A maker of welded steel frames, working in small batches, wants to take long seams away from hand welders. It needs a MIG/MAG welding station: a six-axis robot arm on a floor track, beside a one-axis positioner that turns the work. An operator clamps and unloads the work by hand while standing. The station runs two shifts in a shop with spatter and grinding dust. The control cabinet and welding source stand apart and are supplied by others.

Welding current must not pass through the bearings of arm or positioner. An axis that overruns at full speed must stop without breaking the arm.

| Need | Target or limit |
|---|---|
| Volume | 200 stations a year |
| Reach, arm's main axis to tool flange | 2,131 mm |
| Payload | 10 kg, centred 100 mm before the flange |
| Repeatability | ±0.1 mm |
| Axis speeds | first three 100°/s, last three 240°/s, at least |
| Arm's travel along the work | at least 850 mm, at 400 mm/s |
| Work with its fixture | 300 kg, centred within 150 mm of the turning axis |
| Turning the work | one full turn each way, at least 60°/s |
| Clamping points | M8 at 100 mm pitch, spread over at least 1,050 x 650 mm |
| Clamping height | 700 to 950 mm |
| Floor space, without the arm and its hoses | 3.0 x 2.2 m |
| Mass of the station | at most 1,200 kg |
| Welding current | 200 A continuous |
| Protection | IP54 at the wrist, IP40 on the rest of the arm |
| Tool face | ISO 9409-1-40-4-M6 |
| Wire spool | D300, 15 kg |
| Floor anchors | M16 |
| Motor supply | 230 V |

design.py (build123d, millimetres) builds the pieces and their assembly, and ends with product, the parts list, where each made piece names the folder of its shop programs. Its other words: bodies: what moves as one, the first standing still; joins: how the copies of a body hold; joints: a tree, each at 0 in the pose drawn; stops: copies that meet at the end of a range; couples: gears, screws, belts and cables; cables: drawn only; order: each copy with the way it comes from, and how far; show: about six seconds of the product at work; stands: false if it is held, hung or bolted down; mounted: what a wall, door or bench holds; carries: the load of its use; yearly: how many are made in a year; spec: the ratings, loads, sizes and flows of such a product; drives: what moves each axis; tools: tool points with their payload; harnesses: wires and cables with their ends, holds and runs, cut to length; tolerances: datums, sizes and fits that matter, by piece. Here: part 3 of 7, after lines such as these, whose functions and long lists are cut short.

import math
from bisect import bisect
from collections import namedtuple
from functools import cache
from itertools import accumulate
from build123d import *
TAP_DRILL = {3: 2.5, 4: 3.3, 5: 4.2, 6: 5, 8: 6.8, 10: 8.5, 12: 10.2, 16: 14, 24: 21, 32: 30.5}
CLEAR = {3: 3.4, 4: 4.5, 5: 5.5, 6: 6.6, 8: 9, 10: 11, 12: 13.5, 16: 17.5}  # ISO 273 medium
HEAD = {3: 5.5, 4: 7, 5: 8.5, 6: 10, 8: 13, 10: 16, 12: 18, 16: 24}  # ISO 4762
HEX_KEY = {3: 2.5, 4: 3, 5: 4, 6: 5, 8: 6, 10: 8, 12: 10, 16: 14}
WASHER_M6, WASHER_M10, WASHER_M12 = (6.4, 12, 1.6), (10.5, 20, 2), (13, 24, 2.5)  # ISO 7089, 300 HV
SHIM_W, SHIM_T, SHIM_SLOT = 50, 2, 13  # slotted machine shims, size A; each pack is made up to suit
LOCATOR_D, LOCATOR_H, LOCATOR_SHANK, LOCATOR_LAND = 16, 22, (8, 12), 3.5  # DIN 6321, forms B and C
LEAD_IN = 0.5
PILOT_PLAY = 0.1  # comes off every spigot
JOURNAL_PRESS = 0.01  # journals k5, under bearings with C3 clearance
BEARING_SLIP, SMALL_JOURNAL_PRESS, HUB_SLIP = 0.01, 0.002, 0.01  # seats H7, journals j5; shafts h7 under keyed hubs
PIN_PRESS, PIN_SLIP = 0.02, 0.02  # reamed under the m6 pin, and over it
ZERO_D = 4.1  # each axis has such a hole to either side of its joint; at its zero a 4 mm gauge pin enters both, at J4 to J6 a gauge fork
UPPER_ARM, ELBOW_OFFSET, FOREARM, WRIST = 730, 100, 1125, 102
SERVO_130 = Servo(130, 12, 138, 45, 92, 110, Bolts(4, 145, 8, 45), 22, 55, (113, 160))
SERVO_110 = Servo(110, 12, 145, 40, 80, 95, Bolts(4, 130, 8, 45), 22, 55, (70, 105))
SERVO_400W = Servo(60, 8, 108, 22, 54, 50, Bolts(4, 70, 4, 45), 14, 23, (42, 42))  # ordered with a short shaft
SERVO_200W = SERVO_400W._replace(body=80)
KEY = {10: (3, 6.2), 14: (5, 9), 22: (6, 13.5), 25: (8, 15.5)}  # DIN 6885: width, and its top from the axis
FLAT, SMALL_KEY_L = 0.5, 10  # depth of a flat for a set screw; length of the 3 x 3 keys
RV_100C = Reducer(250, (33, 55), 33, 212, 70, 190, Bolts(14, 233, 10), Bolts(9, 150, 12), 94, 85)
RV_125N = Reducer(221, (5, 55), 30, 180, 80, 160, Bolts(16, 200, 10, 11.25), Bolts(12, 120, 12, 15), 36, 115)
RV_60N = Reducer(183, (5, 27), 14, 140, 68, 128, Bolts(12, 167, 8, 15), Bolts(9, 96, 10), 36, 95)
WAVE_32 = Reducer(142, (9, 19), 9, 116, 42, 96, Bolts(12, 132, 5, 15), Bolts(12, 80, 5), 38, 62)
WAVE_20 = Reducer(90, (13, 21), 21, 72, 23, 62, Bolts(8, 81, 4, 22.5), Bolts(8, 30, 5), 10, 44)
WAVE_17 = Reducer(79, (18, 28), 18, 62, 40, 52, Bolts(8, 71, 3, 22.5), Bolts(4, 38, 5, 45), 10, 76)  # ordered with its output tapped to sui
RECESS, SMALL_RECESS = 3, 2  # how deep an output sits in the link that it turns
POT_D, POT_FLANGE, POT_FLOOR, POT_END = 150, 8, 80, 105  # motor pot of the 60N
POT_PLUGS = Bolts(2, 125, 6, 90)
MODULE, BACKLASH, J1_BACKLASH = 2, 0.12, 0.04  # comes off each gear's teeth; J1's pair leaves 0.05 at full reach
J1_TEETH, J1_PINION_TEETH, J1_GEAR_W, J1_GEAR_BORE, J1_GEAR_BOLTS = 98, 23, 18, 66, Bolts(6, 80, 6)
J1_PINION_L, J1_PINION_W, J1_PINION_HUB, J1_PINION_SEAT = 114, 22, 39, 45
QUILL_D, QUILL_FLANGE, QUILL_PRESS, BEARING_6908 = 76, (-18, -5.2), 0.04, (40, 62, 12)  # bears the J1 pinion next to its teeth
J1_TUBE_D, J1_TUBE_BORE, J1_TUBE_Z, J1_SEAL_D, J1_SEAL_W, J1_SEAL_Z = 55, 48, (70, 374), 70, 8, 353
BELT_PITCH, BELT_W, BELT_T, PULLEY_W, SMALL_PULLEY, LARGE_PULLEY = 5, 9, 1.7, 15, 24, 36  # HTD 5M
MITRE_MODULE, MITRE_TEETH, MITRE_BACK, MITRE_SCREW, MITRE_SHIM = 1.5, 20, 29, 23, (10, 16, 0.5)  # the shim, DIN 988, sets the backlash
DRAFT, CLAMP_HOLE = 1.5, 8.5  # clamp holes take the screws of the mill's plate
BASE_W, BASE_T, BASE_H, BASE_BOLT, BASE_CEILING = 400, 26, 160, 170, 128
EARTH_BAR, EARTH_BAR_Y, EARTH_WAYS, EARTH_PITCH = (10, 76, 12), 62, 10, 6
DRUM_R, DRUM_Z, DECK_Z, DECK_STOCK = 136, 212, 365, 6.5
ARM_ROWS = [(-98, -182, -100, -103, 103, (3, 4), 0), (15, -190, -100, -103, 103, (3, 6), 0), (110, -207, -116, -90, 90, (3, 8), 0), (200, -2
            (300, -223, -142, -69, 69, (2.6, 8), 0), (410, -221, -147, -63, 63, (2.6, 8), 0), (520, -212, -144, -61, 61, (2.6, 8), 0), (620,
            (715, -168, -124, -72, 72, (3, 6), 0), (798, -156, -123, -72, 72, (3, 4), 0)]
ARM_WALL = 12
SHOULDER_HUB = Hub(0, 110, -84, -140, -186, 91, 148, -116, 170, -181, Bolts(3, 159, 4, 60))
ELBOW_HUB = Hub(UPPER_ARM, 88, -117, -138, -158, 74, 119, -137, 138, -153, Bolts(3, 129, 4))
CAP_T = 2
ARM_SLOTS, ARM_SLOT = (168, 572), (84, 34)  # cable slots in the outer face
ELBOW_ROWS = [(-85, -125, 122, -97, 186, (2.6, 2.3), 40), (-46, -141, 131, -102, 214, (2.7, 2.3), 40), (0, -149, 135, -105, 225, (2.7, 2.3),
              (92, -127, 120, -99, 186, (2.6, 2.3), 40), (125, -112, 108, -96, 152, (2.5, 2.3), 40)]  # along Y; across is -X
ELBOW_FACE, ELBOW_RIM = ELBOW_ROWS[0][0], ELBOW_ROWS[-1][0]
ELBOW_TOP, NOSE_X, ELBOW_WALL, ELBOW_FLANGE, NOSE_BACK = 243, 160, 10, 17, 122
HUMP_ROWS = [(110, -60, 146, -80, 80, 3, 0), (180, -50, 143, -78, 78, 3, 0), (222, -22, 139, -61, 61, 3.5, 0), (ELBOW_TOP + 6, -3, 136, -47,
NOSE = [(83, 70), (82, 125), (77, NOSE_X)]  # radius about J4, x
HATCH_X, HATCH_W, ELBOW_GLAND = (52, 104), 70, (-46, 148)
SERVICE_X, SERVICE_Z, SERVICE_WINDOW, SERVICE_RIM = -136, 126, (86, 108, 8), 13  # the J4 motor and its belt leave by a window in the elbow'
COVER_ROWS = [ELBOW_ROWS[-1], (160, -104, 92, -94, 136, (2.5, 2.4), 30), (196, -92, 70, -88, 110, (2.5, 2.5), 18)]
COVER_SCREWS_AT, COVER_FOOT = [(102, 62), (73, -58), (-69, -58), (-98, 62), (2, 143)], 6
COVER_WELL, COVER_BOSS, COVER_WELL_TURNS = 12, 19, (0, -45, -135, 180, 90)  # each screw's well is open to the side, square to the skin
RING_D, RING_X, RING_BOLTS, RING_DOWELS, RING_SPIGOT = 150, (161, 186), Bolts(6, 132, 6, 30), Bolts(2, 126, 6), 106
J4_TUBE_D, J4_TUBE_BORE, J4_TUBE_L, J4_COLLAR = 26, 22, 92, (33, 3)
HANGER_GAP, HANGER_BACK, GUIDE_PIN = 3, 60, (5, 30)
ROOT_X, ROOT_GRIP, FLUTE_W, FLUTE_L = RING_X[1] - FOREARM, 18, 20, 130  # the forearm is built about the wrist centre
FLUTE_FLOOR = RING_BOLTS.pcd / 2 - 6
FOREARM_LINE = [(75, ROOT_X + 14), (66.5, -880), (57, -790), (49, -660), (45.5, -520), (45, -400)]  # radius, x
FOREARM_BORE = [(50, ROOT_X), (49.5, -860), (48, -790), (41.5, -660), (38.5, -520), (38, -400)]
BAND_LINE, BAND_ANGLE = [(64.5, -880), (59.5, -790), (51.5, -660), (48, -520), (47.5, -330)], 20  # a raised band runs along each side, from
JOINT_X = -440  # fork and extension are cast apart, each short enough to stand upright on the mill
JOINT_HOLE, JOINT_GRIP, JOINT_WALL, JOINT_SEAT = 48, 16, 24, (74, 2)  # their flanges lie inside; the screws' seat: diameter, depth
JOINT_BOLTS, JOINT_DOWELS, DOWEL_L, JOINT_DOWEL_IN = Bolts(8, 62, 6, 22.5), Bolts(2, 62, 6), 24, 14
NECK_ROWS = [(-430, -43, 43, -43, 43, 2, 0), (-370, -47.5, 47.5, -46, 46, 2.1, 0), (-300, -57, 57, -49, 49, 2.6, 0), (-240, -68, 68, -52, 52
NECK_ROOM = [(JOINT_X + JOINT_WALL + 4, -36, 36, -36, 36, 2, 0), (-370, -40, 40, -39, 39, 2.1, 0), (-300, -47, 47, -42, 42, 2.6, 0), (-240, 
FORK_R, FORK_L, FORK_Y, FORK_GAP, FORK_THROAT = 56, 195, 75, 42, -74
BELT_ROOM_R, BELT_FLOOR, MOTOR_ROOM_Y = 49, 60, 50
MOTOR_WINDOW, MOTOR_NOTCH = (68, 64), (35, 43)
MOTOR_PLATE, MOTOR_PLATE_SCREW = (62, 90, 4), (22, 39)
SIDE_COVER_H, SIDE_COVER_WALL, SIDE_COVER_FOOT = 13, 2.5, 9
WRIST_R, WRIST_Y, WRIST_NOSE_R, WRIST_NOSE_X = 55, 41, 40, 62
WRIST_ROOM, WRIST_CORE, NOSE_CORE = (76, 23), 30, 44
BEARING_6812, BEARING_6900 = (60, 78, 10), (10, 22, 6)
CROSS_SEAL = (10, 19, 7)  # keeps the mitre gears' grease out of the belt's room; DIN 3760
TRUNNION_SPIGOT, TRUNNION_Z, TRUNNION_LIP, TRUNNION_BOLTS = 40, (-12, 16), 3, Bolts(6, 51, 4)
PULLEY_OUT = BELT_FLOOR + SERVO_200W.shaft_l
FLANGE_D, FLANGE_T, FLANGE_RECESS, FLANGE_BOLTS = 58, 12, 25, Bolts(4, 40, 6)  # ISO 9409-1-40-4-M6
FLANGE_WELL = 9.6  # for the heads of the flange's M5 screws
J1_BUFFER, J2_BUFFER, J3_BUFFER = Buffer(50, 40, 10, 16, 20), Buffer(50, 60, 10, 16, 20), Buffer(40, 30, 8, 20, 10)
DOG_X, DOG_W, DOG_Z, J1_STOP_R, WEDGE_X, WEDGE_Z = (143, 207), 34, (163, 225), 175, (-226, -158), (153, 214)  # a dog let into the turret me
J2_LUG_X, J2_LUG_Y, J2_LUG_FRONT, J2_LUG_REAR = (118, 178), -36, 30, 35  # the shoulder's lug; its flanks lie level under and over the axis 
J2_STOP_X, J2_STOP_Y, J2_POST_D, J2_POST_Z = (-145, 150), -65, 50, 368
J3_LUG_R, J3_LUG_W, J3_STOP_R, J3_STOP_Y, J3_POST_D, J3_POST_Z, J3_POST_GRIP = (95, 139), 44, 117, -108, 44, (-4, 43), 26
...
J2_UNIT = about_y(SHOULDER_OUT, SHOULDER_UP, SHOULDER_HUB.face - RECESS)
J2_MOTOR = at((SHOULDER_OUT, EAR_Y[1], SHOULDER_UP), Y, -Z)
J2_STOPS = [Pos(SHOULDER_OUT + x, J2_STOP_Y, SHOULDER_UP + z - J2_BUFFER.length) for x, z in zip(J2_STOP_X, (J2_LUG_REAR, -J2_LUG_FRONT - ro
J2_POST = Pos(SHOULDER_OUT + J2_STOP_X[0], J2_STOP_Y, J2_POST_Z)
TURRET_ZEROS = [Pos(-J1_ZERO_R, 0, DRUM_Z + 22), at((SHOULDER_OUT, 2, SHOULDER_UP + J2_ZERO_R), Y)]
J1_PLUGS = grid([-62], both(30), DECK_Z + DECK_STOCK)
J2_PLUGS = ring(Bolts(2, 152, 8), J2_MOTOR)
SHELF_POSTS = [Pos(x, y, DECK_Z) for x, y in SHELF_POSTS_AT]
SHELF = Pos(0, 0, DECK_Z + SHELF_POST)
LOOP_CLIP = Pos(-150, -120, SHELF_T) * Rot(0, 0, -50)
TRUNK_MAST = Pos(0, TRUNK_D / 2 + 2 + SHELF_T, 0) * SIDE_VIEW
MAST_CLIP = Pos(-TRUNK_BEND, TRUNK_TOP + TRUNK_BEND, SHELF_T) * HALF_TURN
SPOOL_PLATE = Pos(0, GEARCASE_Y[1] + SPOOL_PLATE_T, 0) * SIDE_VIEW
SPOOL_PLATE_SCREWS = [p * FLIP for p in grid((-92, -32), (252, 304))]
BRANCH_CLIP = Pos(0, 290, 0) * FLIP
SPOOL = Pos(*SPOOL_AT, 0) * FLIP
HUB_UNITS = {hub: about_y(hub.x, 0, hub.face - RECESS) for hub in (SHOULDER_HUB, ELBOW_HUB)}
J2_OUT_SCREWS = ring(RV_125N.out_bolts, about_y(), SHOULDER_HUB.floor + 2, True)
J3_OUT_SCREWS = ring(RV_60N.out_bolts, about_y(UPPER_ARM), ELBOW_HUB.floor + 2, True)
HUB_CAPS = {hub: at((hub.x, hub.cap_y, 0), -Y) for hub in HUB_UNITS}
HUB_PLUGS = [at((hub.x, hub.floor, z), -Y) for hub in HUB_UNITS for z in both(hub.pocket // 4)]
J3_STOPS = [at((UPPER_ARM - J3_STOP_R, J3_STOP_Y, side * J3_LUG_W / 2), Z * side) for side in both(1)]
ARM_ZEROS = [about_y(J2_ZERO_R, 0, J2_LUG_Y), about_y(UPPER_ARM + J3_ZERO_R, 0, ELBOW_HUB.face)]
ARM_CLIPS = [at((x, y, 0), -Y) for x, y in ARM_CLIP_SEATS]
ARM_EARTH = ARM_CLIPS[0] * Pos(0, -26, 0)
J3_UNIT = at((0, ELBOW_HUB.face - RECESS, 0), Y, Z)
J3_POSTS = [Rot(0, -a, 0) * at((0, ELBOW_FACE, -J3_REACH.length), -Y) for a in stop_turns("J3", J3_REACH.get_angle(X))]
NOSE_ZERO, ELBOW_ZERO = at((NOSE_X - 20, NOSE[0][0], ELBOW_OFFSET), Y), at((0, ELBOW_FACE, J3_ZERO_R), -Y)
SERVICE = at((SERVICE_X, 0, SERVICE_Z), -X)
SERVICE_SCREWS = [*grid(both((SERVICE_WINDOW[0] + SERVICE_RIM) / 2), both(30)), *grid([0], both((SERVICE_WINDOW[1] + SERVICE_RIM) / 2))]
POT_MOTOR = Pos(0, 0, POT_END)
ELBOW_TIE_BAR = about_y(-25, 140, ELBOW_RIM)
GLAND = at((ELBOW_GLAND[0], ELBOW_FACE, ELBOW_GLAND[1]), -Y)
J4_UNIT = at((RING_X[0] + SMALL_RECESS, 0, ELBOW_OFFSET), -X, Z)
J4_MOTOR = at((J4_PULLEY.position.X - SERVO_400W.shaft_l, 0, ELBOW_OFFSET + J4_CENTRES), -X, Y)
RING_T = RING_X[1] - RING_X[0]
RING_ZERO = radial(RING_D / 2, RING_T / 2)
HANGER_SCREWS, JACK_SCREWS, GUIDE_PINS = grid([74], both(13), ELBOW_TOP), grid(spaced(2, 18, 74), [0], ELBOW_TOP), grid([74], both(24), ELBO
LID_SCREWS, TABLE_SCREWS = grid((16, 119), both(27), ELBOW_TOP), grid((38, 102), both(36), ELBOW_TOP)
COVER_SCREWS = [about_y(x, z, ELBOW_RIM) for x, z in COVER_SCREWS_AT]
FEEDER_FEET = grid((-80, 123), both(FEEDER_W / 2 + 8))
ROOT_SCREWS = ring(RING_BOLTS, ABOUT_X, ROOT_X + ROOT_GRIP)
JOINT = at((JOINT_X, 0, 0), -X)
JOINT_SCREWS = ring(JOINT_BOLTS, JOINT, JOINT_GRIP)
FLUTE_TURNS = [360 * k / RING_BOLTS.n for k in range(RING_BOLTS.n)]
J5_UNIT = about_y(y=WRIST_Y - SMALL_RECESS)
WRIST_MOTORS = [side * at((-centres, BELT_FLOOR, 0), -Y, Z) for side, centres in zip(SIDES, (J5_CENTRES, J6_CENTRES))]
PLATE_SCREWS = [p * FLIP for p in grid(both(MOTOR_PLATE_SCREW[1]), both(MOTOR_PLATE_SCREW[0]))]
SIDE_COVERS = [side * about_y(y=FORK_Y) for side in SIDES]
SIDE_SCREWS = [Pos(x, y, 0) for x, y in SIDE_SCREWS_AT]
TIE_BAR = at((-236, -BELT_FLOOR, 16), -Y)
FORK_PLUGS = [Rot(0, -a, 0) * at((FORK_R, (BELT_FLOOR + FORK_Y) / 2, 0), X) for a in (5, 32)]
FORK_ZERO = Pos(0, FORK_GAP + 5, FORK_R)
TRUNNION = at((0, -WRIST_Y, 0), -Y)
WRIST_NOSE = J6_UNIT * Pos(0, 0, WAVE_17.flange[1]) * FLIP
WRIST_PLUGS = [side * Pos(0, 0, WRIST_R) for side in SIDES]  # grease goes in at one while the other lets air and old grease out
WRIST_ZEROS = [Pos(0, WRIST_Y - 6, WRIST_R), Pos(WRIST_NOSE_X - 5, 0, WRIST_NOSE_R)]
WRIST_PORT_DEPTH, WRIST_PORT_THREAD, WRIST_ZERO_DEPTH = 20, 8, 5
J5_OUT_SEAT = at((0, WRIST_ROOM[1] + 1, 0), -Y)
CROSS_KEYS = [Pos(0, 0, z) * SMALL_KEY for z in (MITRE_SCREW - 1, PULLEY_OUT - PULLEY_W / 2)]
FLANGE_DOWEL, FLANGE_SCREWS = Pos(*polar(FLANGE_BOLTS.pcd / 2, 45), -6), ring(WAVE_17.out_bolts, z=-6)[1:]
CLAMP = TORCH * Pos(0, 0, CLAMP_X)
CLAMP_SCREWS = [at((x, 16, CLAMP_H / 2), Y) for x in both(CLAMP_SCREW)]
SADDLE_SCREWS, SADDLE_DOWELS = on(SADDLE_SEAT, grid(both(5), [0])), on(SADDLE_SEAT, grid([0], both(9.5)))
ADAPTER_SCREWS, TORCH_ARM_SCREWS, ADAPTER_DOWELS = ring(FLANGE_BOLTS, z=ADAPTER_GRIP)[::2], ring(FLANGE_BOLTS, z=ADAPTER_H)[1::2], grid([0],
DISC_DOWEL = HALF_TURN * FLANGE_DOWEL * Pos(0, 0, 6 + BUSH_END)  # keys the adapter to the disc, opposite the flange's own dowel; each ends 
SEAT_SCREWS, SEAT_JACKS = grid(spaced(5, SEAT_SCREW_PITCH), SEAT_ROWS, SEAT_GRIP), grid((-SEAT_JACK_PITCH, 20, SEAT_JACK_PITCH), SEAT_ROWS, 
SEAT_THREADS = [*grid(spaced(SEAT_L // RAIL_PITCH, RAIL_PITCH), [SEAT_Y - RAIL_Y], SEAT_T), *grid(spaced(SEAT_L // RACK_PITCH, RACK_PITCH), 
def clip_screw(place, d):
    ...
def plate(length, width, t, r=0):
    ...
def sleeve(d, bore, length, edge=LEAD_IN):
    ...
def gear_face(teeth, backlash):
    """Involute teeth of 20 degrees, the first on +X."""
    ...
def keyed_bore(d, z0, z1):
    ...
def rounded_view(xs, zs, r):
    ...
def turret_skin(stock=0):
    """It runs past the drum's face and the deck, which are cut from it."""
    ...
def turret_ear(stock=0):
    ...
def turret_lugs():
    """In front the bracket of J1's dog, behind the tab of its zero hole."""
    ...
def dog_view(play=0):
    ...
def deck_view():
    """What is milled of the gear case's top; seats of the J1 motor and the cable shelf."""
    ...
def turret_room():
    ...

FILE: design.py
def make_turret():
    with BuildPart() as turret:
        add(turret_skin())
        block(both(BASE_W), both(BASE_W), (0, DRUM_Z), mode=Mode.SUBTRACT)
        extrude(deck_view(), DECK_STOCK, mode=Mode.SUBTRACT)
        add([turret_ear(), turret_lugs()])
        add(turret_room(), mode=Mode.SUBTRACT)
        seat(Pos(0, 0, DRUM_Z) * FLIP, RV_100C.pilot, 18)
        tapped(ring(RV_100C.case_bolts, z=DRUM_Z, flip=True), RV_100C.case_bolts.d, 16)
        holes([Pos(0, 0, J1_SEAL_Z)], J1_SEAL_D, 25)
        holes([Pos(0, 0, DECK_Z + DECK_STOCK)], J1_TUBE_D + 5, 26)
        sealed_seat(J1_MOTOR, SERVO_130.pilot, -QUILL_FLANGE[0], MOTOR_CORD)
        holes([J1_MOTOR], SERVO_130.pilot - 10, 26)
        seat(J2_UNIT * Pos(0, 0, RV_125N.flange[1]) * FLIP, RV_125N.pilot, 30)
        sealed_seat(J2_MOTOR, SERVO_130.pilot, 45, MOTOR_CORD)
        tapped(ring(RV_125N.case_bolts, J2_UNIT, RV_125N.flange[1], True), RV_125N.case_bolts.d, 23)
        tapped([*ring(SERVO_130.bolts, J1_MOTOR), *ring(SERVO_130.bolts, J2_MOTOR)], 8, 15)
        tapped(on(SPOOL_PLATE, up(SPOOL_PLATE_SCREWS, -SPOOL_PLATE_T)), 8, 14)
        extrude(Pos(0, 0, DRUM_Z) * dog_view(PILOT_PLAY / 2), DOG_Z[1] - DRUM_Z, mode=Mode.SUBTRACT)
        tapped(DOG_SCREWS, 12, 53)
        holes(up([J2_POST, J2_STOPS[1]], 6), J2_POST_D + 2, 6)
        tapped([J2_POST, J2_STOPS[1]], J2_BUFFER.stud, 19)
        holes(TURRET_ZEROS, ZERO_D, 21)
        tapped(SHELF_POSTS, 6, 13)
        holes(J1_PLUGS, TAP_DRILL[8], 62)
        holes(J2_PLUGS, TAP_DRILL[8], 42)
        holes([*J1_PLUGS, *J2_PLUGS], 8, 10)
    return turret.part


def make_j1_gear():
    with BuildPart() as gear:
        extrude(gear_face(J1_TEETH, J1_BACKLASH), J1_GEAR_W, Z)
        seat(FLIP, J1_GEAR_BORE, J1_GEAR_W)
        holes(ring(J1_GEAR_BOLTS, z=J1_GEAR_W), CLEAR[J1_GEAR_BOLTS.d], J1_GEAR_W)
    return gear.part


def make_j1_pinion():
    hub, length = J1_PINION_HUB / 2, J1_PINION_L
    journal, top = (BEARING_6908[0] + JOURNAL_PRESS) / 2, J1_PINION_W + BEARING_6908[2] + 1
    with BuildPart() as pinion:
        extrude(gear_face(J1_PINION_TEETH, J1_BACKLASH), J1_PINION_W, Z)
        turned([(0, J1_PINION_W), (journal, J1_PINION_W), (journal, top), (hub, top + 1), (hub, length - LEAD_IN), (hub - LEAD_IN, length), (0, length)])
        seat(Pos(0, 0, length), SERVO_130.shaft, length)
        keyed_bore(SERVO_130.shaft, length - J1_PINION_SEAT, length)
        rod(28.5, 0, length - J1_PINION_SEAT, mode=Mode.SUBTRACT)  # run-out for the broach
        holes([radial(hub, length - 20)], 6, hub)
    return pinion.part


def make_pinion_quill():
    (low, top), end = QUILL_FLANGE, PINION_BEARING.position.Z - DECK_Z - 1
    r, flange, bore = QUILL_D / 2, (SERVO_130.pilot + QUILL_PRESS) / 2, (BEARING_6908[1] + BEARING_SLIP) / 2
    with BuildPart() as quill:
        turned([(bore, end), (r - 1, end), (r, end + 1), (r, low), (flange - 1, low), (flange, low + 1), (flange, top), (bore + 1, top), (bore, top - 2)])
    return quill.part


def make_shoulder_stop_post():
    height = J2_STOPS[0].position.Z - J2_POST_Z
    with BuildPart() as post:
        rod(J2_POST_D, 0, height)
        chamfer(post.edges().filter_by(GeomType.CIRCLE), LEAD_IN)
        tapped([Pos(0, 0, height), FLIP], J2_BUFFER.stud, 19)
        holes([radial(J2_POST_D / 2, height / 2)], CLAMP_HOLE, J2_POST_D)  # for a tommy bar
    return post.part


def make_trunk_mast():
    foot, top, back = SHELF.position.Z + SHELF_T, TRUNK_TOP + TRUNK_BEND + 6, SHELF_EDGE - 4
    edge = -math.sqrt((TRUNK_GUARD_D / 2) ** 2 - (TRUNK_MAST.position.Y - SHELF_T) ** 2)  # where it meets the guard
    with BuildPart() as mast:
        extrude(outline([(-108, foot), (back, foot), (back, TRUNK_TOP - 64, 15), (edge, TRUNK_TOP - 44), (edge, TRUNK_TOP - 10), (10 - TRUNK_BEND, top, 5), (-12 - TRUNK_BEND, top, 5)]), SHELF_T)
        holes([clip_screw(MAST_CLIP, TRUNK_D)], 5, SHELF_T)
    return mast.part


def make_trunk_guard():
    """Goes on from the cable tube, and keeps spatter off the loose wires; its bush grips them."""
    return sleeve(TRUNK_GUARD_D, J1_TUBE_BORE, TRUNK_TOP + BUSH_L / 2 - TRUNK_GUARD_Z, 0)


def make_shelf_post():
    return sleeve(16, CLEAR[6], SHELF_POST)


def make_cable_shelf():
    with BuildPart() as shelf:
        extrude(outline([(SHELF_EDGE, 40, 8), (-118, 40, 8), (-118, -70, 20), (-176, -122, 8), (-150, -146, 8), (SHELF_EDGE, -70, 20)]), SHELF_T)
        holes([Pos(x, y, SHELF_T) for x, y in SHELF_POSTS_AT], CLEAR[6], SHELF_T)
        holes([clip_screw(LOOP_CLIP, CONDUIT_D)], 5, SHELF_T)
    return shelf.part

def make_spool_plate():
    (x, z), t = SPOOL_AT, SPOOL_PLATE_T
    with BuildPart() as bracket:
        extrude(outline([(-112, 234, 10), (16, 234, 10), (16, 320, 20), (x + 42, z + 42, 25), (x - 42, z + 42, 25), (x - 42, z - 30, 30), (-112, 330, 40)]), t)
        holes([*SPOOL_PLATE_SCREWS, *ring(SPOOL_BOLTS, SPOOL)], CLEAR[8], t)
        holes([clip_screw(BRANCH_CLIP, BRANCH_D)], 5, t)
    return bracket.part


# ---------------------------------------------------------------- upper arm

def upper_arm_skin(stock=0):
    with BuildPart() as skin:
        add(body(ARM_ROWS, start=(95, "dome"), end=(70, "dome"), across=True))
        for hub in HUB_UNITS:
            turned([(0, hub.face + stock), (hub.r, hub.face + stock), (hub.r, hub.shoulder, 20), (hub.back_r, hub.back, 4), (0, hub.back - 8)], about_y(hub.x))
    return skin.part


def upper_arm_lugs():
    """The lug that meets J2's buffers, the one that carries J3's, and the tab of J3's zero hole."""
    (x0, x1), root = J2_LUG_X, SHOULDER_HUB.face - 4
    near, far = (UPPER_ARM - r for r in J3_LUG_R)
    face, top, tip = ELBOW_HUB.face - 2, ELBOW_FACE - 2, UPPER_ARM + J3_ZERO_R + 9
    with BuildPart() as lugs:
        add(lug(outline([(x0 - 28, -140, 6), (x0 - 28, root, 6), (x0, root, 3), (x0, J2_LUG_Y, 6), (x1, J2_LUG_Y, 8), (x1, -110, 20), (x1 + 26, -140, 6)]), (-J2_LUG_FRONT, 45)))
        split(bisect_by=Plane(Rot(0, 90 - stop_turns("J2")[0], 0) * Pos(0, 0, J2_LUG_REAR)))
        add(lug(outline([(far - 18, -148, 3), (far, -128, 12), (far, top, 5), (near, top, 5), (near, face, 2), (near + 24, face, 3), (near + 24, -148, 3)]), both(J3_LUG_W / 2), 0))
        add(lug(rounded_view((tip - 34, tip), (face - 12, face), 3), both(10), 2))
    return lugs.part


def upper_arm_rooms(prints=0):
    """The hollow of the beam with its two cable slots, and the screw pocket of each hub."""
    length, width = ARM_SLOT
    with BuildPart() as beam:
        add(body(inset(ARM_ROWS[2:8], ARM_WALL), across=True))
        block((0, 140), (-UPPER_ARM, 0), both(18), mode=Mode.SUBTRACT)  # leaves a rib behind J2's lug
        for x in ARM_SLOTS:
            extrude(about_y(y=-168) * stadium(x - (length - width) / 2, x + (length - width) / 2, width / 2), -55 - prints)
    rooms = [beam.part]
    for hub in HUB_UNITS:
        with BuildPart() as pocket:
            turned([(0, hub.floor), (hub.pocket / 2, hub.floor, 1.5), (hub.pocket / 2, hub.back - 30 - prints), (0, hub.back - 30 - prints)], about_y(hub.x))
        rooms.append(pocket.part)
    return rooms


def make_upper_arm():
    with BuildPart() as arm:
        add([upper_arm_skin(), upper_arm_lugs()])
        add(upper_arm_rooms(), mode=Mode.SUBTRACT)
        for hub, unit, screws, washer in ((SHOULDER_HUB, RV_125N, J2_OUT_SCREWS, WASHER_M12), (ELBOW_HUB, RV_60N, J3_OUT_SCREWS, WASHER_M10)):
            seat(about_y(hub.x, 0, hub.face), unit.out_d, RECESS)
            holes(screws, CLEAR[unit.out_bolts.d], 30)
            holes(up(screws, 3), washer[1] + 1, 3)
            rod(hub.cap, 0, 40, HUB_CAPS[hub], Mode.SUBTRACT)
            tapped(ring(hub.cap_bolts, HUB_CAPS[hub]), hub.cap_bolts.d, 10)
        holes(HUB_PLUGS, TAP_DRILL[10], 34)
        holes(HUB_PLUGS, 10, 13)
        for clip in ARM_CLIPS:
            block(both(9), both(90), (0, 20), mode=Mode.SUBTRACT, place=clip)
        tapped([clip_screw(clip, CONDUIT_D) for clip in ARM_CLIPS], 5, 12)
        tapped([ARM_EARTH], 4, 10)
        holes(J3_STOPS[:1], J3_BUFFER.stud, J3_LUG_W)
        holes(ARM_ZEROS, ZERO_D, 15)
    return arm.part


def hub_cap(hub):
    with BuildPart() as cap:
        rod(hub.cap - 1, 0, CAP_T)
        holes(ring(hub.cap_bolts, z=CAP_T), CLEAR[hub.cap_bolts.d], CAP_T)
    return cap.part


def make_shoulder_cap():
    return hub_cap(SHOULDER_HUB)


def make_elbow_cap():
    return hub_cap(ELBOW_HUB)


# ---------------------------------------------------------------- elbow

def service_way(rim=0, beyond=6):
    """The way to the service window, or with a rim the collar round it."""
    width, height, corner = SERVICE_WINDOW
    (low, high), back = (SERVICE_Z + z for z in both(height / 2 + rim)), SERVICE_X - beyond - corner - rim
    return drafted(outline([(back, low), (-30, low), (-30, high), (back, high)]), both(width / 2 + rim), corner + rim)


def elbow_skin():
    """It runs past its five machined faces, which are cut from it."""
    first, last = ELBOW_ROWS[0], ELBOW_ROWS[-1]
    beyond = [(first[0] - 3, *inset([first, shifted(first, 0)], 1.5)[0][1:]), (last[0] + 3, *inset([last, shifted(last, 0)], 1.5)[0][1:])]
    with BuildPart() as skin:
        add(body([beyond[0], *ELBOW_ROWS[1:-1], beyond[1]], draft=0, plane=ALONG_Y))
        add(body(HUMP_ROWS, plane=ALONG_Z))
        flared(NOSE, [(NOSE[2][0] - 1, NOSE_X + 7), (0, NOSE_X + 7), (0, NOSE[0][1])], J4_AXIS)
        turned([(0, 3), (J3_POST_D / 2 + 5, 3), (J3_POST_D / 2 + 7.5, ELBOW_FACE), (0, ELBOW_FACE - 20)], J3_POSTS[1])  # pad of the front stop
        add(service_way(SERVICE_RIM))
        split(bisect_by=Plane.YZ.offset(SERVICE_X - 6))
    return skin.part


def elbow_room(prints=0):
    rows, hump = inset(ELBOW_ROWS, ELBOW_WALL), inset(HUMP_ROWS, ELBOW_WALL)
    throat = inset([ELBOW_ROWS[-1], shifted(ELBOW_ROWS[-1], 0)], ELBOW_FLANGE)[0]
    with BuildPart() as room:
        add(body(rows, draft=0, plane=ALONG_Y))
        add(body(hump, plane=ALONG_Z))
        block((-200, NOSE_BACK), (ELBOW_FACE + ELBOW_FLANGE + 2, ELBOW_RIM - ELBOW_FLANGE), (-200, ELBOW_TOP - ELBOW_FLANGE), mode=Mode.INTERSECT)
        holes(J3_POSTS, 30, 38)  # leaves a boss behind each stop
        extrude(Face(ALONG_Y * cross_section(*shifted(throat, ELBOW_RIM - 25), 0, False)), 30 + prints, Y)
    return room.part


def make_elbow_housing():
    wall = J3_UNIT * Pos(0, 0, RV_60N.flange[1] + POT_FLANGE)
    j4_seat = J4_UNIT * Pos(0, 0, WAVE_32.flange[1])
    with BuildPart() as elbow:
        add(elbow_skin())
        block((SERVICE_X, NOSE_X), (ELBOW_FACE, ELBOW_RIM), (-200, ELBOW_TOP), mode=Mode.INTERSECT)
        add(elbow_room(), mode=Mode.SUBTRACT)
        add(service_way(), mode=Mode.SUBTRACT)
        tapped(on(SERVICE, SERVICE_SCREWS), 5, 10)
        seat(wall * FLIP, POT_D, ELBOW_FLANGE + 3)
        tapped(ring(RV_60N.case_bolts, wall, flip=True), RV_60N.case_bolts.d, 20)
        holes([GLAND], 32, ELBOW_FLANGE + 3)
        holes([ELBOW_TIE_BAR], 8 - PIN_PRESS, ELBOW_FLANGE + 3)
        holes(J3_POSTS, J3_POST_D, -J3_POST_Z[0])
        tapped(up(J3_POSTS, J3_POST_Z[0]), 12, 23)
        holes([NOSE_ZERO, ELBOW_ZERO], ZERO_D, 10)
        holes([J4_AXIS * Pos(0, 0, NOSE_X)], WAVE_32.od + 2, NOSE_X - j4_seat.position.X)
        seat(j4_seat * FLIP, WAVE_32.pilot, j4_seat.position.X - NOSE_BACK + 4)
        tapped(ring(WAVE_32.case_bolts, j4_seat, flip=True), WAVE_32.case_bolts.d, 12)
        block(HATCH_X, both(HATCH_W / 2), (ELBOW_TOP - ELBOW_FLANGE - 1, ELBOW_TOP), 7, Mode.SUBTRACT)
        tapped(LID_SCREWS, 6, 11.5)
        tapped(COVER_SCREWS, 4, 11.5)
    return elbow.part


def make_elbow_stop_post():
    (low, top), r, bore, well = J3_POST_Z, (J3_POST_D - PILOT_PLAY) / 2, CLEAR[12] / 2, HEAD[12] / 2 + 1
    with BuildPart() as post:
        turned([(bore, low), (r - LEAD_IN, low), (r, low + LEAD_IN), (r, top - 2), (r - 2, top), (well, top), (well, J3_POST_GRIP), (bore, J3_POST_GRIP)])
    return post.part


def make_elbow_cover():
    rows, wells = inset(COVER_ROWS, 3), [screw * Rot(0, 0, -turn) for screw, turn in zip(COVER_SCREWS, COVER_WELL_TURNS)]
    with BuildPart() as cover:
        add(body(COVER_ROWS, end=(14, "flat"), draft=0, plane=ALONG_Y))
        with BuildPart(mode=Mode.SUBTRACT):
            add(body([shifted(rows[0], ELBOW_RIM - 1), rows[1], shifted(rows[2], rows[2][0] - 3)], end=(11, "flat"), draft=0, plane=ALONG_Y))
            for well in up(wells, -10):
                extrude(well * stadium(0, COVER_BOSS, COVER_BOSS / 2), 90, mode=Mode.SUBTRACT)
        for well in up(wells, COVER_FOOT):
            extrude(well * stadium(0, COVER_BOSS, COVER_WELL / 2), 80, mode=Mode.SUBTRACT)
        holes(up(COVER_SCREWS, COVER_FOOT), CLEAR[4], COVER_FOOT)
    return cover.part


def make_service_cover():
    width, height, corner = SERVICE_WINDOW
    lap = SERVICE_RIM - 1
    with BuildPart() as cover:
        plate(width + 2 * lap, height + 2 * lap, CAP_T, corner + lap)
        holes(up(SERVICE_SCREWS, CAP_T), CLEAR[5], CAP_T)
    return cover.part


def make_motor_pot():
    """Carries the motor behind a 60N reducer, at the elbow and in the head column."""
    z, r, bore, pilot = RV_60N.flange[1], (POT_D - PILOT_PLAY) / 2, RV_60N.pilot / 2, SERVO_110.pilot / 2
    with BuildPart() as pot:
        turned([(bore + 1, z), (RV_60N.od / 2, z), (RV_60N.od / 2, z + POT_FLANGE), (r, z + POT_FLANGE), (r, POT_END - 1), (r - 1, POT_END),
                (pilot, POT_END), (pilot, POT_FLOOR), (bore, POT_FLOOR), (bore, z + 2)])
        sealed_seat(POT_MOTOR, SERVO_110.pilot, POT_END - POT_FLOOR, MOTOR_CORD)
        holes(ring(RV_60N.case_bolts, z=z + POT_FLANGE), CLEAR[RV_60N.case_bolts.d], POT_FLANGE)
        tapped(ring(SERVO_110.bolts, POT_MOTOR), SERVO_110.bolts.d, 15)
        holes(ring(POT_PLUGS, POT_MOTOR), TAP_DRILL[POT_PLUGS.d], POT_END - POT_FLOOR)
        holes(ring(POT_PLUGS, POT_MOTOR), POT_PLUGS.d, 8)
    return pot.part


def make_j4_hanger():
    """Hangs the J4 motor on two pins under the lid; two screws draw it up to tighten the belt, and two jack screws lock it."""
    t, x, top = MOTOR_PLATE[2], J4_MOTOR.position.X + MOTOR_PLATE[2] / 2, ELBOW_TOP - HANGER_GAP
    with BuildPart() as hanger:
        extrude(Plane.XZ * folded([(x, J4_MOTOR.position.Z - 32), (x, top - t / 2), (HANGER_BACK, top - t / 2)], t), MOTOR_PLATE[0] / 2, both=True)
        holes([J4_MOTOR], SERVO_400W.pilot + 0.4, t)
        holes(ring(SERVO_400W.bolts, J4_MOTOR), SERVO_400W.bolts.d, t)
        holes(up(HANGER_SCREWS, -HANGER_GAP), 4, t)
        holes(up(GUIDE_PINS, -HANGER_GAP), GUIDE_PIN[0] + 0.2, t)
    return hanger.part


def make_elbow_lid():
    with BuildPart() as lid:
        block(LID_X, both(LID_W / 2), (0, LID_T), 20)
        holes(up(LID_SCREWS, LID_T - ELBOW_TOP), CLEAR[6], LID_T)
        holes(up(HANGER_SCREWS, LID_T - ELBOW_TOP), CLEAR[4], LID_T)
        holes(up(JACK_SCREWS, LID_T - ELBOW_TOP), 6, LID_T)
        holes(up(GUIDE_PINS, LID_T - ELBOW_TOP), GUIDE_PIN[0] - PIN_PRESS, LID_T)
        holes(up(TABLE_SCREWS, LID_T - ELBOW_TOP), 6, LID_T)
    return lid.part


def make_feeder_plate():
    t = FEEDER_PLATE_T
    with BuildPart() as table:
        block((FEEDER_X[0] - 20, FEEDER_X[1] - 10), (FEEDER_Y - FEEDER_W / 2 - 18, FEEDER_Y + FEEDER_W / 2 + 18), (0, t), 6)
        holes(up(TABLE_SCREWS, t - ELBOW_TOP), CLEAR[6], t)
        holes(up(LID_SCREWS, t - ELBOW_TOP), HEAD[6] + 1, t)
        block((HANGER_BACK - 2, HANGER_BACK + 30), both(20), (0, t), 6, Mode.SUBTRACT)  # the key's way to the belt's screws
        holes(on(Pos(0, FEEDER_Y, t), FEEDER_FEET), 6, t)
    return table.part


def make_insulator():
    return sleeve(20, CLEAR[6], INSULATOR_H)


# ---------------------------------------------------------------- forearm

def make_j4_ring():
    r, top = (RING_SPIGOT - PILOT_PLAY) / 2, RING_T + RECESS
    with BuildPart() as disc:
        add(sleeve(RING_D, J4_TUBE_D, RING_T))
        turned([(J4_TUBE_D / 2, RING_T), (r, RING_T), (r, top - LEAD_IN), (r - LEAD_IN, top), (J4_TUBE_D / 2, top)])  # centres the forearm
        seat(FLIP, WAVE_32.out_d, SMALL_RECESS)
        rod(J4_COLLAR[0] + 1, 0, SMALL_RECESS + J4_COLLAR[1], mode=Mode.SUBTRACT)
        seat(Pos(0, 0, SMALL_RECESS + J4_COLLAR[1]) * FLIP, J4_TUBE_D, RING_T)
        counterbored(ring(WAVE_32.out_bolts, z=RING_T - 7), WAVE_32.out_bolts.d, RING_T, 7 + RECESS)
        tapped(ring(RING_BOLTS, z=RING_T), RING_BOLTS.d, 14)
        holes(ring(RING_DOWELS, z=RING_T), RING_DOWELS.d - PIN_PRESS, RING_T)
        holes([RING_ZERO], ZERO_D, 6)
    return disc.part


def make_j4_cable_tube():
    """Keeps the harness off the fast shaft; its collar lies between ring and reducer."""
    d, t = J4_COLLAR
    top = J4_TUBE_L - RING_T + SMALL_RECESS + t
    with BuildPart() as tube:
        add(sleeve(J4_TUBE_D + 0.08, J4_TUBE_BORE, J4_TUBE_L))
        rod(d, top - t + 0.2, top)
        rod(J4_TUBE_BORE, 0, J4_TUBE_L, mode=Mode.SUBTRACT)
    return tube.part


def forearm_tube(xs):
    """The round part of the forearm between two planes across it."""
    y, z = polar(RING_D, BAND_ANGLE)
    with BuildPart() as tube:
        flared(BAND_LINE, [(0, BAND_LINE[-1][1]), (0, BAND_LINE[0][1])], ABOUT_X * Rot(0, 0, 90))
        extrude(Plane.YZ * outline([(0, -1), (y, -z), (y, z), (0, 1), (-y, z), (-y, -z)]), ROOT_X, mode=Mode.INTERSECT)
        flared(FOREARM_LINE, [(43, -340), (0, -340), (0, ROOT_X - 10), (FOREARM_LINE[0][0], ROOT_X - 10)], ABOUT_X)
        block(xs, both(RING_D), both(RING_D), mode=Mode.INTERSECT)
    return tube.part


def forearm_bore(xs):
    """Its hollow, which the joint's two flanges narrow."""
    flanges, r = (JOINT_X - JOINT_GRIP - JOINT_SEAT[1], JOINT_X + JOINT_WALL), JOINT_HOLE / 2
    with BuildPart() as bore:
        flared(FOREARM_BORE, [(34, -350), (0, -350), (0, -FOREARM), (FOREARM_BORE[0][0], -FOREARM)], ABOUT_X)
        turned([(r, flanges[0]), (RING_D, flanges[0]), (RING_D, flanges[1]), (r, flanges[1], 6)], ABOUT_X, Mode.SUBTRACT)
        block(xs, both(RING_D), both(RING_D), mode=Mode.INTERSECT)
    return bore.part


def forearm_skin(stock=0):
    with BuildPart() as skin:
        add(forearm_tube((JOINT_X - stock, 0)))
        add(body(NECK_ROWS))
        extrude(Plane.XZ * stadium(-FORK_L, 0, FORK_R), FORK_Y + stock, both=True)
    return skin.part


def forearm_room(prints=1):
    with BuildPart() as room:
        add(forearm_bore((JOINT_X - prints, 0)))
        add(body(NECK_ROOM))
        r, front = BELT_ROOM_R - 1, FORK_THROAT - 7
        extrude(Plane.XZ * outline([(front, -r, 4), (front, r, 4), (-FORK_L - r, r, r - 1), (-FORK_L - r, -r, r - 1)]), MOTOR_ROOM_Y, both=True)
    return room.part


def motor_window():
    """Passes a wrist motor and its terminals."""
    (a, b), (w, h) = (v / 2 for v in MOTOR_WINDOW), MOTOR_NOTCH
    return outline([(-b, -a, 4.5), (b, -a, 4.5), (b, -w / 2, 2), (h, -w / 2, 4.5), (h, w / 2, 4.5), (b, w / 2, 2), (b, a, 4.5), (-b, a, 4.5)])


def flute_view():
    """A scallop for one root screw, from above."""
    return rounded_view((ROOT_X + ROOT_GRIP, ROOT_X + ROOT_GRIP + FLUTE_L), both(FLUTE_W / 2), 4.5)


def make_forearm_extension():
    slip = (RING_DOWELS.d + PIN_SLIP) / 2
    with BuildPart() as tube:
        add(forearm_tube((ROOT_X, JOINT_X)))
        add(forearm_bore((ROOT_X - 1, JOINT_X + 1)), mode=Mode.SUBTRACT)
        extrude([(Rot(a, 0, 0) * Pos(0, 0, FLUTE_FLOOR) * flute_view()).face() for a in FLUTE_TURNS], 20, mode=Mode.SUBTRACT)
        holes(ROOT_SCREWS, CLEAR[RING_BOLTS.d], ROOT_GRIP)
        seat(at((ROOT_X, 0, 0), -X), RING_SPIGOT, RECESS + 1)
        for dowel in ring(RING_DOWELS, ABOUT_X, ROOT_X, True):
            turned([(0, 0), (slip, 0), (slip, -12), (0, -13.8)], dowel, Mode.SUBTRACT)
        rod(JOINT_SEAT[0], JOINT_GRIP, JOINT_GRIP + JOINT_SEAT[1], JOINT, Mode.SUBTRACT)
        holes(JOINT_SCREWS, CLEAR[JOINT_BOLTS.d], JOINT_GRIP)
        holes(ring(JOINT_DOWELS, JOINT, JOINT_GRIP), JOINT_DOWELS.d + PIN_SLIP, JOINT_GRIP)
    return tube.part


def make_forearm():
    j5_seat, bearing = J5_UNIT * Pos(0, 0, WAVE_20.flange[0]), BEARING_6812[1] + BEARING_SLIP
    with BuildPart() as arm:
        add(forearm_skin())
        block((FORK_THROAT, 2 * FORK_R), both(FORK_GAP), both(FORK_R + 1), 10, Mode.SUBTRACT)
        add(forearm_room(), mode=Mode.SUBTRACT)
        tapped(ring(JOINT_BOLTS, JOINT), JOINT_BOLTS.d, 16)
        reamed(ring(JOINT_DOWELS, JOINT), JOINT_DOWELS.d, JOINT_DOWEL_IN)
        holes(FORK_PLUGS, 6, FORK_R - BELT_ROOM_R + 1)
        holes([FORK_ZERO], ZERO_D, 6)
        for cover, motor in zip(SIDE_COVERS, WRIST_MOTORS):
            extrude(cover * stadium(-FORK_L, 0, BELT_ROOM_R), BELT_FLOOR - FORK_Y, mode=Mode.SUBTRACT)
            extrude(motor * motor_window(), BELT_FLOOR - MOTOR_ROOM_Y + 1, mode=Mode.SUBTRACT)
        tapped([p for cover in SIDE_COVERS for p in on(cover, SIDE_SCREWS)], 3, 8)
        holes([p for motor in WRIST_MOTORS for p in on(motor, PLATE_SCREWS)], 4, 11)
        holes([TIE_BAR], 6 - PIN_PRESS, 11)
        holes([about_y(y=BELT_FLOOR)], WAVE_20.od + 1, BELT_FLOOR - j5_seat.position.Y)
        seat(j5_seat, WAVE_20.pilot, 11)
        holes(ring(WAVE_20.case_bolts, j5_seat), WAVE_20.case_bolts.d, 11)
        seat(at((0, -BELT_FLOOR, 0), -Y), bearing, BELT_FLOOR - FORK_GAP + 1)  # the 6812 floats here; the J5 unit locates the wrist
    return arm.part


def make_motor_plate():
    width, height, t = MOTOR_PLATE
    with BuildPart() as sheet:
        plate(height, width, t, 7)
        holes([Pos(0, 0, t)], SERVO_200W.pilot + 0.4, t)
        holes(ring(SERVO_200W.bolts, z=t), SERVO_200W.bolts.d, t)
        with BuildSketch() as slots:  # they set the belt
            with GridLocations(2 * MOTOR_PLATE_SCREW[1], 2 * MOTOR_PLATE_SCREW[0], 2, 2):
                SlotCenterToCenter(3, CLEAR[4], rotation=90)
        extrude(slots.sketch, t, mode=Mode.SUBTRACT)
    return sheet.part


def make_wrist_cover():
    with BuildPart() as cover:
        extrude(stadium(-FORK_L, 0, FORK_R), SIDE_COVER_H)
        fillet(cover.edges().group_by(Axis.Z)[-1], 5)
        extrude(stadium(-FORK_L, 0, BELT_ROOM_R - 1.5), SIDE_COVER_H - SIDE_COVER_WALL, mode=Mode.SUBTRACT)
        holes(up(SIDE_SCREWS, SIDE_COVER_H), CLEAR[3], SIDE_COVER_H)
        holes(up(SIDE_SCREWS, SIDE_COVER_H), 7.5, SIDE_COVER_H - SIDE_COVER_FOOT)
    return cover.part


# ---------------------------------------------------------------- wrist and torch holder

def wrist_skin(stock=0):
    with BuildPart() as skin:
        rod(2 * WRIST_R, -WRIST_Y - stock, WRIST_Y + stock, about_y())
        rod(2 * WRIST_NOSE_R, 0, WRIST_NOSE_X + stock, ABOUT_X)
    return skin.part


def wrist_room(prints=1):
    d, half = WRIST_ROOM
    with BuildPart() as room:
        turned([(0, -half), (d / 2, -half, 5), (d / 2, half, 5), (0, half)], about_y())
        rod(WRIST_CORE, -WRIST_Y - prints, 0, about_y())
        rod(NOSE_CORE, 0, WRIST_NOSE_X + prints, ABOUT_X)
    return room.part


def make_wrist_housing():
    with BuildPart() as wrist:
        add(wrist_skin())
        add(wrist_room(), mode=Mode.SUBTRACT)
        seat(about_y(y=WRIST_Y), WAVE_20.out_d, SMALL_RECESS)
        holes(up([J5_OUT_SEAT], 1), TRUNNION_SPIGOT - 0.5, 1)
        holes(ring(WAVE_20.out_bolts, J5_OUT_SEAT), CLEAR[WAVE_20.out_bolts.d], WRIST_Y)
        sealed_seat(TRUNNION, TRUNNION_SPIGOT, WRIST_Y - WRIST_ROOM[1] + 1, WRIST_CORD)
        tapped(ring(TRUNNION_BOLTS, TRUNNION), TRUNNION_BOLTS.d, 11)
        sealed_seat(WRIST_NOSE, WAVE_17.pilot, 13, NOSE_CORD)
        tapped(ring(WAVE_17.case_bolts, WRIST_NOSE), WAVE_17.case_bolts.d, 8)
        holes(WRIST_PLUGS, TAP_DRILL[6], WRIST_PORT_DEPTH)
        holes(WRIST_PLUGS, 6, WRIST_PORT_THREAD)
        holes(WRIST_ZEROS, ZERO_D, WRIST_ZERO_DEPTH)
    return wrist.part


def make_trunnion():
    (z0, z1), spigot = TRUNNION_Z, TRUNNION_SPIGOT / 2 - 0.025
    journal, (_, bore, w) = (BEARING_6812[0] + JOURNAL_PRESS) / 2, BEARING_6900
    with BuildPart() as trunnion:
        turned([(8.5, z0), (spigot - LEAD_IN, z0), (spigot, z0 + LEAD_IN), (spigot, 0), (journal - LEAD_IN, 0), (journal, LEAD_IN), (journal, z1 - TRUNNION_LIP),
                (32, z1 - TRUNNION_LIP), (32, z1), (8.5, z1)])
        seat(Pos(0, 0, z1), bore + BEARING_SLIP, w)
        seat(Pos(0, 0, z0) * FLIP, bore + BEARING_SLIP, w)
        seat(Pos(0, 0, z0 + w) * FLIP, *CROSS_SEAL[1:])
        holes(ring(TRUNNION_BOLTS, z=z1), CLEAR[TRUNNION_BOLTS.d], z1)
    return trunnion.part


def make_cross_shaft(stock=0):
    """With stock: as turned, before the journal of bearings and seal is ground."""
    r, journal = (BEARING_6900[0] - HUB_SLIP) / 2, (BEARING_6900[0] + SMALL_JOURNAL_PRESS) / 2 + stock
    collar, end = (WRIST_Y + TRUNNION_Z[1], PULLEY_OUT - PULLEY_W), PULLEY_OUT
    with BuildPart() as shaft:
        turned([(0, 14), (r - LEAD_IN, 14), (r, 14 + LEAD_IN), (r, MITRE_BACK), (journal, MITRE_BACK + LEAD_IN), (journal, collar[0]), (6.5, collar[0]), (6.5, collar[1]), (r, collar[1]),
                (r, end - LEAD_IN), (r - LEAD_IN, end), (0, end)])
        add([place * make_small_key() for place in CROSS_KEYS], mode=Mode.SUBTRACT)
    return shaft.part

def make_tool_flange():
    r, back = FLANGE_D / 2, -FLANGE_T - SMALL_RECESS
    with BuildPart() as flange:  # ISO 9409-1-40-4-M6
        turned([(0, back), (r - LEAD_IN, back), (r, back + LEAD_IN), (r, -6), (25, -6), (25, -LEAD_IN), (25 - LEAD_IN, 0), (0, 0)])
        seat(Location(), FLANGE_RECESS, FLANGE_T)
        seat(Pos(0, 0, back) * FLIP, WAVE_17.out_d, SMALL_RECESS)
        holes(ring(FLANGE_BOLTS), FLANGE_BOLTS.d, FLANGE_T)
        holes([FLANGE_DOWEL * Pos(0, 0, 6)], 6 - PIN_PRESS, FLANGE_T)
        holes(FLANGE_SCREWS, CLEAR[5], FLANGE_T)
        holes(up(FLANGE_SCREWS, 6), FLANGE_WELL, 6)
        holes([Rot(0, 0, 90) * radial(r, -9)], ZERO_D, 4)
    return flange.part


def make_insulating_disc():
    r, spigot = DISC_D / 2, (FLANGE_RECESS - PILOT_PLAY) / 2
    with BuildPart() as disc:  # mates with ISO 9409-1-40-4-M6
        turned([(0, -DISC_SPIGOT), (spigot - LEAD_IN, -DISC_SPIGOT), (spigot, LEAD_IN - DISC_SPIGOT), (spigot, 0), (r, 0), (r, DISC_T - LEAD_IN), (r - LEAD_IN, DISC_T), (0, DISC_T)])
        seat(Pos(0, 0, DISC_T), FLANGE_RECESS, DISC_SPIGOT)
        rod(DISC_BORE, -DISC_SPIGOT, DISC_T, mode=Mode.SUBTRACT)
        holes(ring(FLANGE_BOLTS, z=DISC_T), BUSH_HOLE, DISC_T)
        holes([FLANGE_DOWEL * Pos(0, 0, 6 + DISC_T)], 6 + PIN_SLIP, DISC_T)
        holes([DISC_DOWEL * Pos(0, 0, DISC_T - BUSH_END)], TORCH_DOWEL[0] + PIN_SLIP, DISC_T)
    return disc.part


def scallop_view(screw):
    """Room for the head of an adapter screw, open to the rim."""
    return screw * Rot(0, 0, math.degrees(math.atan2(screw.position.Y, screw.position.X))) * stadium(0, ADAPTER_SCALLOP / 2, ADAPTER_SCALLOP / 2)


def make_torch_adapter():
    r, spigot, nose = ADAPTER_D / 2, (FLANGE_RECESS - PILOT_PLAY) / 2, DISC_T - DISC_SPIGOT + 1
    with BuildPart() as adapter:
        turned([(0, nose), (spigot - LEAD_IN, nose), (spigot, nose + LEAD_IN), (spigot, DISC_T), (r, DISC_T), (r, ADAPTER_H - 1), (r - 1, ADAPTER_H), (0, ADAPTER_H)])
        holes(ring(FLANGE_BOLTS, z=ADAPTER_H), BUSH_HOLE, ADAPTER_H)
        extrude([scallop_view(screw).face() for screw in ADAPTER_SCREWS], ADAPTER_H, mode=Mode.SUBTRACT)
        reamed(ADAPTER_DOWELS, TORCH_DOWEL[0], TORCH_DOWEL[1] / 2)
        holes(up([DISC_DOWEL], ADAPTER_H), TORCH_DOWEL[0] - PIN_PRESS, ADAPTER_H)
    return adapter.part


def make_torch_arm(stock=0):
    """With stock: as cut, before its two seats are milled."""
    front, foot = TORCH_OFFSET - CLAMP_BACK, ADAPTER_H + TORCH_POST
    back, end, heel, sole = front - TORCH_POST, CLAMP_X + CLAMP_H, -ADAPTER_D / 2, ADAPTER_H - stock
    with BuildPart() as arm:
        extrude(Plane.XZ * outline([(sole, heel), (sole, TORCH_SEAT), (20, TORCH_SEAT), (4, front - 12), (4, front + stock), (end, front + stock), (end, back, 3), (26, back, 8), (foot, 30), (foot, heel, 3)]),
                TORCH_ARM_T / 2, both=True)
        holes(on(ABOUT_X, up(TORCH_ARM_SCREWS, TORCH_POST)), BUSH_HOLE, TORCH_POST)
        holes(on(CLAMP, up(SADDLE_SCREWS, TORCH_POST)), CLEAR[5], TORCH_POST)
        holes(up([*on(ABOUT_X, ADAPTER_DOWELS), *on(CLAMP, SADDLE_DOWELS)], TORCH_POST), TORCH_DOWEL[0] + PIN_SLIP, TORCH_POST)
    return arm.part


def make_torch_saddle():
    half = CLAMP_W / 2
    with BuildPart() as saddle:
        extrude(outline([(-half, -0.5), (half, -0.5), (half, -CLAMP_BACK, 18), (-half, -CLAMP_BACK, 18)]), CLAMP_H)
        rod(TORCH_D, 0, CLAMP_H, mode=Mode.SUBTRACT)
        tapped(SADDLE_SCREWS, 5, 10.5)
        reamed(SADDLE_DOWELS, TORCH_DOWEL[0], TORCH_DOWEL[1] / 2)
        tapped(up(CLAMP_SCREWS, -16.5), 5, 10.5)
    return saddle.part


def make_torch_cap():
    half = CLAMP_W / 2
    with BuildPart() as cap:
        extrude(outline([(-half, 0.5), (half, 0.5), (half, 28, 20), (-half, 28, 20)]), CLAMP_H)
        rod(TORCH_D, 0, CLAMP_H, mode=Mode.SUBTRACT)
        counterbored(CLAMP_SCREWS, 5, 16, 14)
    return cap.part


# ---------------------------------------------------------------- bought parts

def hex_socket(across, top, depth):
    with BuildSketch(Plane.XY.offset(top), mode=Mode.PRIVATE) as key:
        RegularPolygon(across / 2, 6, major_radius=False)
    extrude(key.sketch, -depth, mode=Mode.SUBTRACT)


@cache
def make_cap_screw(d, length):
    with BuildPart() as screw:
        turned([(0, -length), (d / 2 - 0.4, -length), (d / 2, 0.4 - length), (d / 2, 0), (HEAD[d] / 2, 0), (HEAD[d] / 2, d), (0, d)])
        hex_socket(HEX_KEY[d], d, 0.55 * d)
    return screw.part


@cache
def make_set_screw(d, length):
    with BuildPart() as screw:
        turned([(0, -length), (d / 2 - 0.5, -length), (d / 2, 0.5 - length), (d / 2, 0), (0, 0)])
        hex_socket(d / 2, 0, 0.4 * length)
    return screw.part


def make_washer(bore, outside, thickness):
    with BuildPart() as washer:
        turned([(bore / 2, 0), (outside / 2, 0), (outside / 2, thickness), (bore / 2, thickness)])
    return washer.part


def make_dowel(d, length):
    with BuildPart() as pin:
        rod(d, 0, length)
        chamfer(pin.edges().filter_by(GeomType.CIRCLE), 0.6)
    return pin.part


def make_locator(relieved):
    (shank, length), r = LOCATOR_SHANK, LOCATOR_D / 2
    with BuildPart() as pin:
        turned([(0, 0), (r, 0), (r, LOCATOR_H - 4), (r - 1, LOCATOR_H), (0, LOCATOR_H)])
        if relieved:
            extrude(outline([(x * side, y * side) for side in both(1) for x, y in ((LOCATOR_LAND / 2, -r), (r - 2, 0), (LOCATOR_LAND / 2, r))]), LOCATOR_H, mode=Mode.INTERSECT)
        turned([(0, -length), (shank / 2 - LEAD_IN, -length), (shank / 2, LEAD_IN - length), (shank / 2, 0), (0, 0)])
    return pin.part


def make_shim_pack():
    with BuildPart() as pack:
        plate(SHIM_W, SHIM_W, SHIM_T, 4)
        extrude(stadium(0, SHIM_W, SHIM_SLOT / 2), SHIM_T, mode=Mode.SUBTRACT)
    return pack.part


def make_seat_grout():
    """The screws are waxed, and the threads plugged, while it is poured."""
    with BuildPart() as grout:
        block(both(SEAT_L / 2), both(SEAT_W / 2), (-GROUT_T, 0))
        holes([*SEAT_SCREWS, *SEAT_JACKS, *SEAT_THREADS], SEAT_HOLE, SEAT_T + SEAT_RIB + GROUT_T)
    return grout.part


def make_screw_bush(length, size=SCREW_BUSH, rim=BUSH_COLLAR):
    (bore, d), (collar, t) = size, rim
    with BuildPart() as bush:
        turned([(bore / 2, -length), (d / 2, -length), (d / 2, 0), (collar / 2, 0), (collar / 2, t), (bore / 2, t)])
    return bush.part


def make_earth_bar():
    width, _, height = EARTH_BAR
    with BuildPart() as bar:
        plate(*EARTH_BAR)
        holes(EARTH_BAR_HOLES, 5, height)
        for terminal in EARTH_BAR_WAYS:  # a clamping screw for each wire, toward the panel's window
            rod(5, 0, 4, at((-width / 2, terminal.position.Y, height / 2 - 1), -X))
    return bar.part


def make_small_key():
    with BuildPart(mode=Mode.PRIVATE) as key:  # DIN 6885 A
        extrude(stadium(*both((SMALL_KEY_L - KEY[10][0]) / 2), KEY[10][0] / 2), KEY[10][0])
    return key.part


def make_o_ring(unit):
    with BuildPart() as seal:
        Torus((unit.pilot - 1) / 2, 1)
    return seal.part


def make_face_ring(d, cord):
    with BuildPart() as seal:
        Torus((d + cord) / 2, cord / 2)
    return seal.part


def make_lip_seal(shaft, outside, w):
    r, out = shaft / 2, outside / 2
    with BuildPart() as seal:
        turned([(out, 0), (out, -w), (out - 1.5, -w), (out - 1.5, -2), (r + 2.5, -2), (r + 2, 1 - w), (r + 0.8, 1 - w), (r - 0.2, 2.5 - w), (r + 1, -2), (r + 1, 0)])
    return seal.part
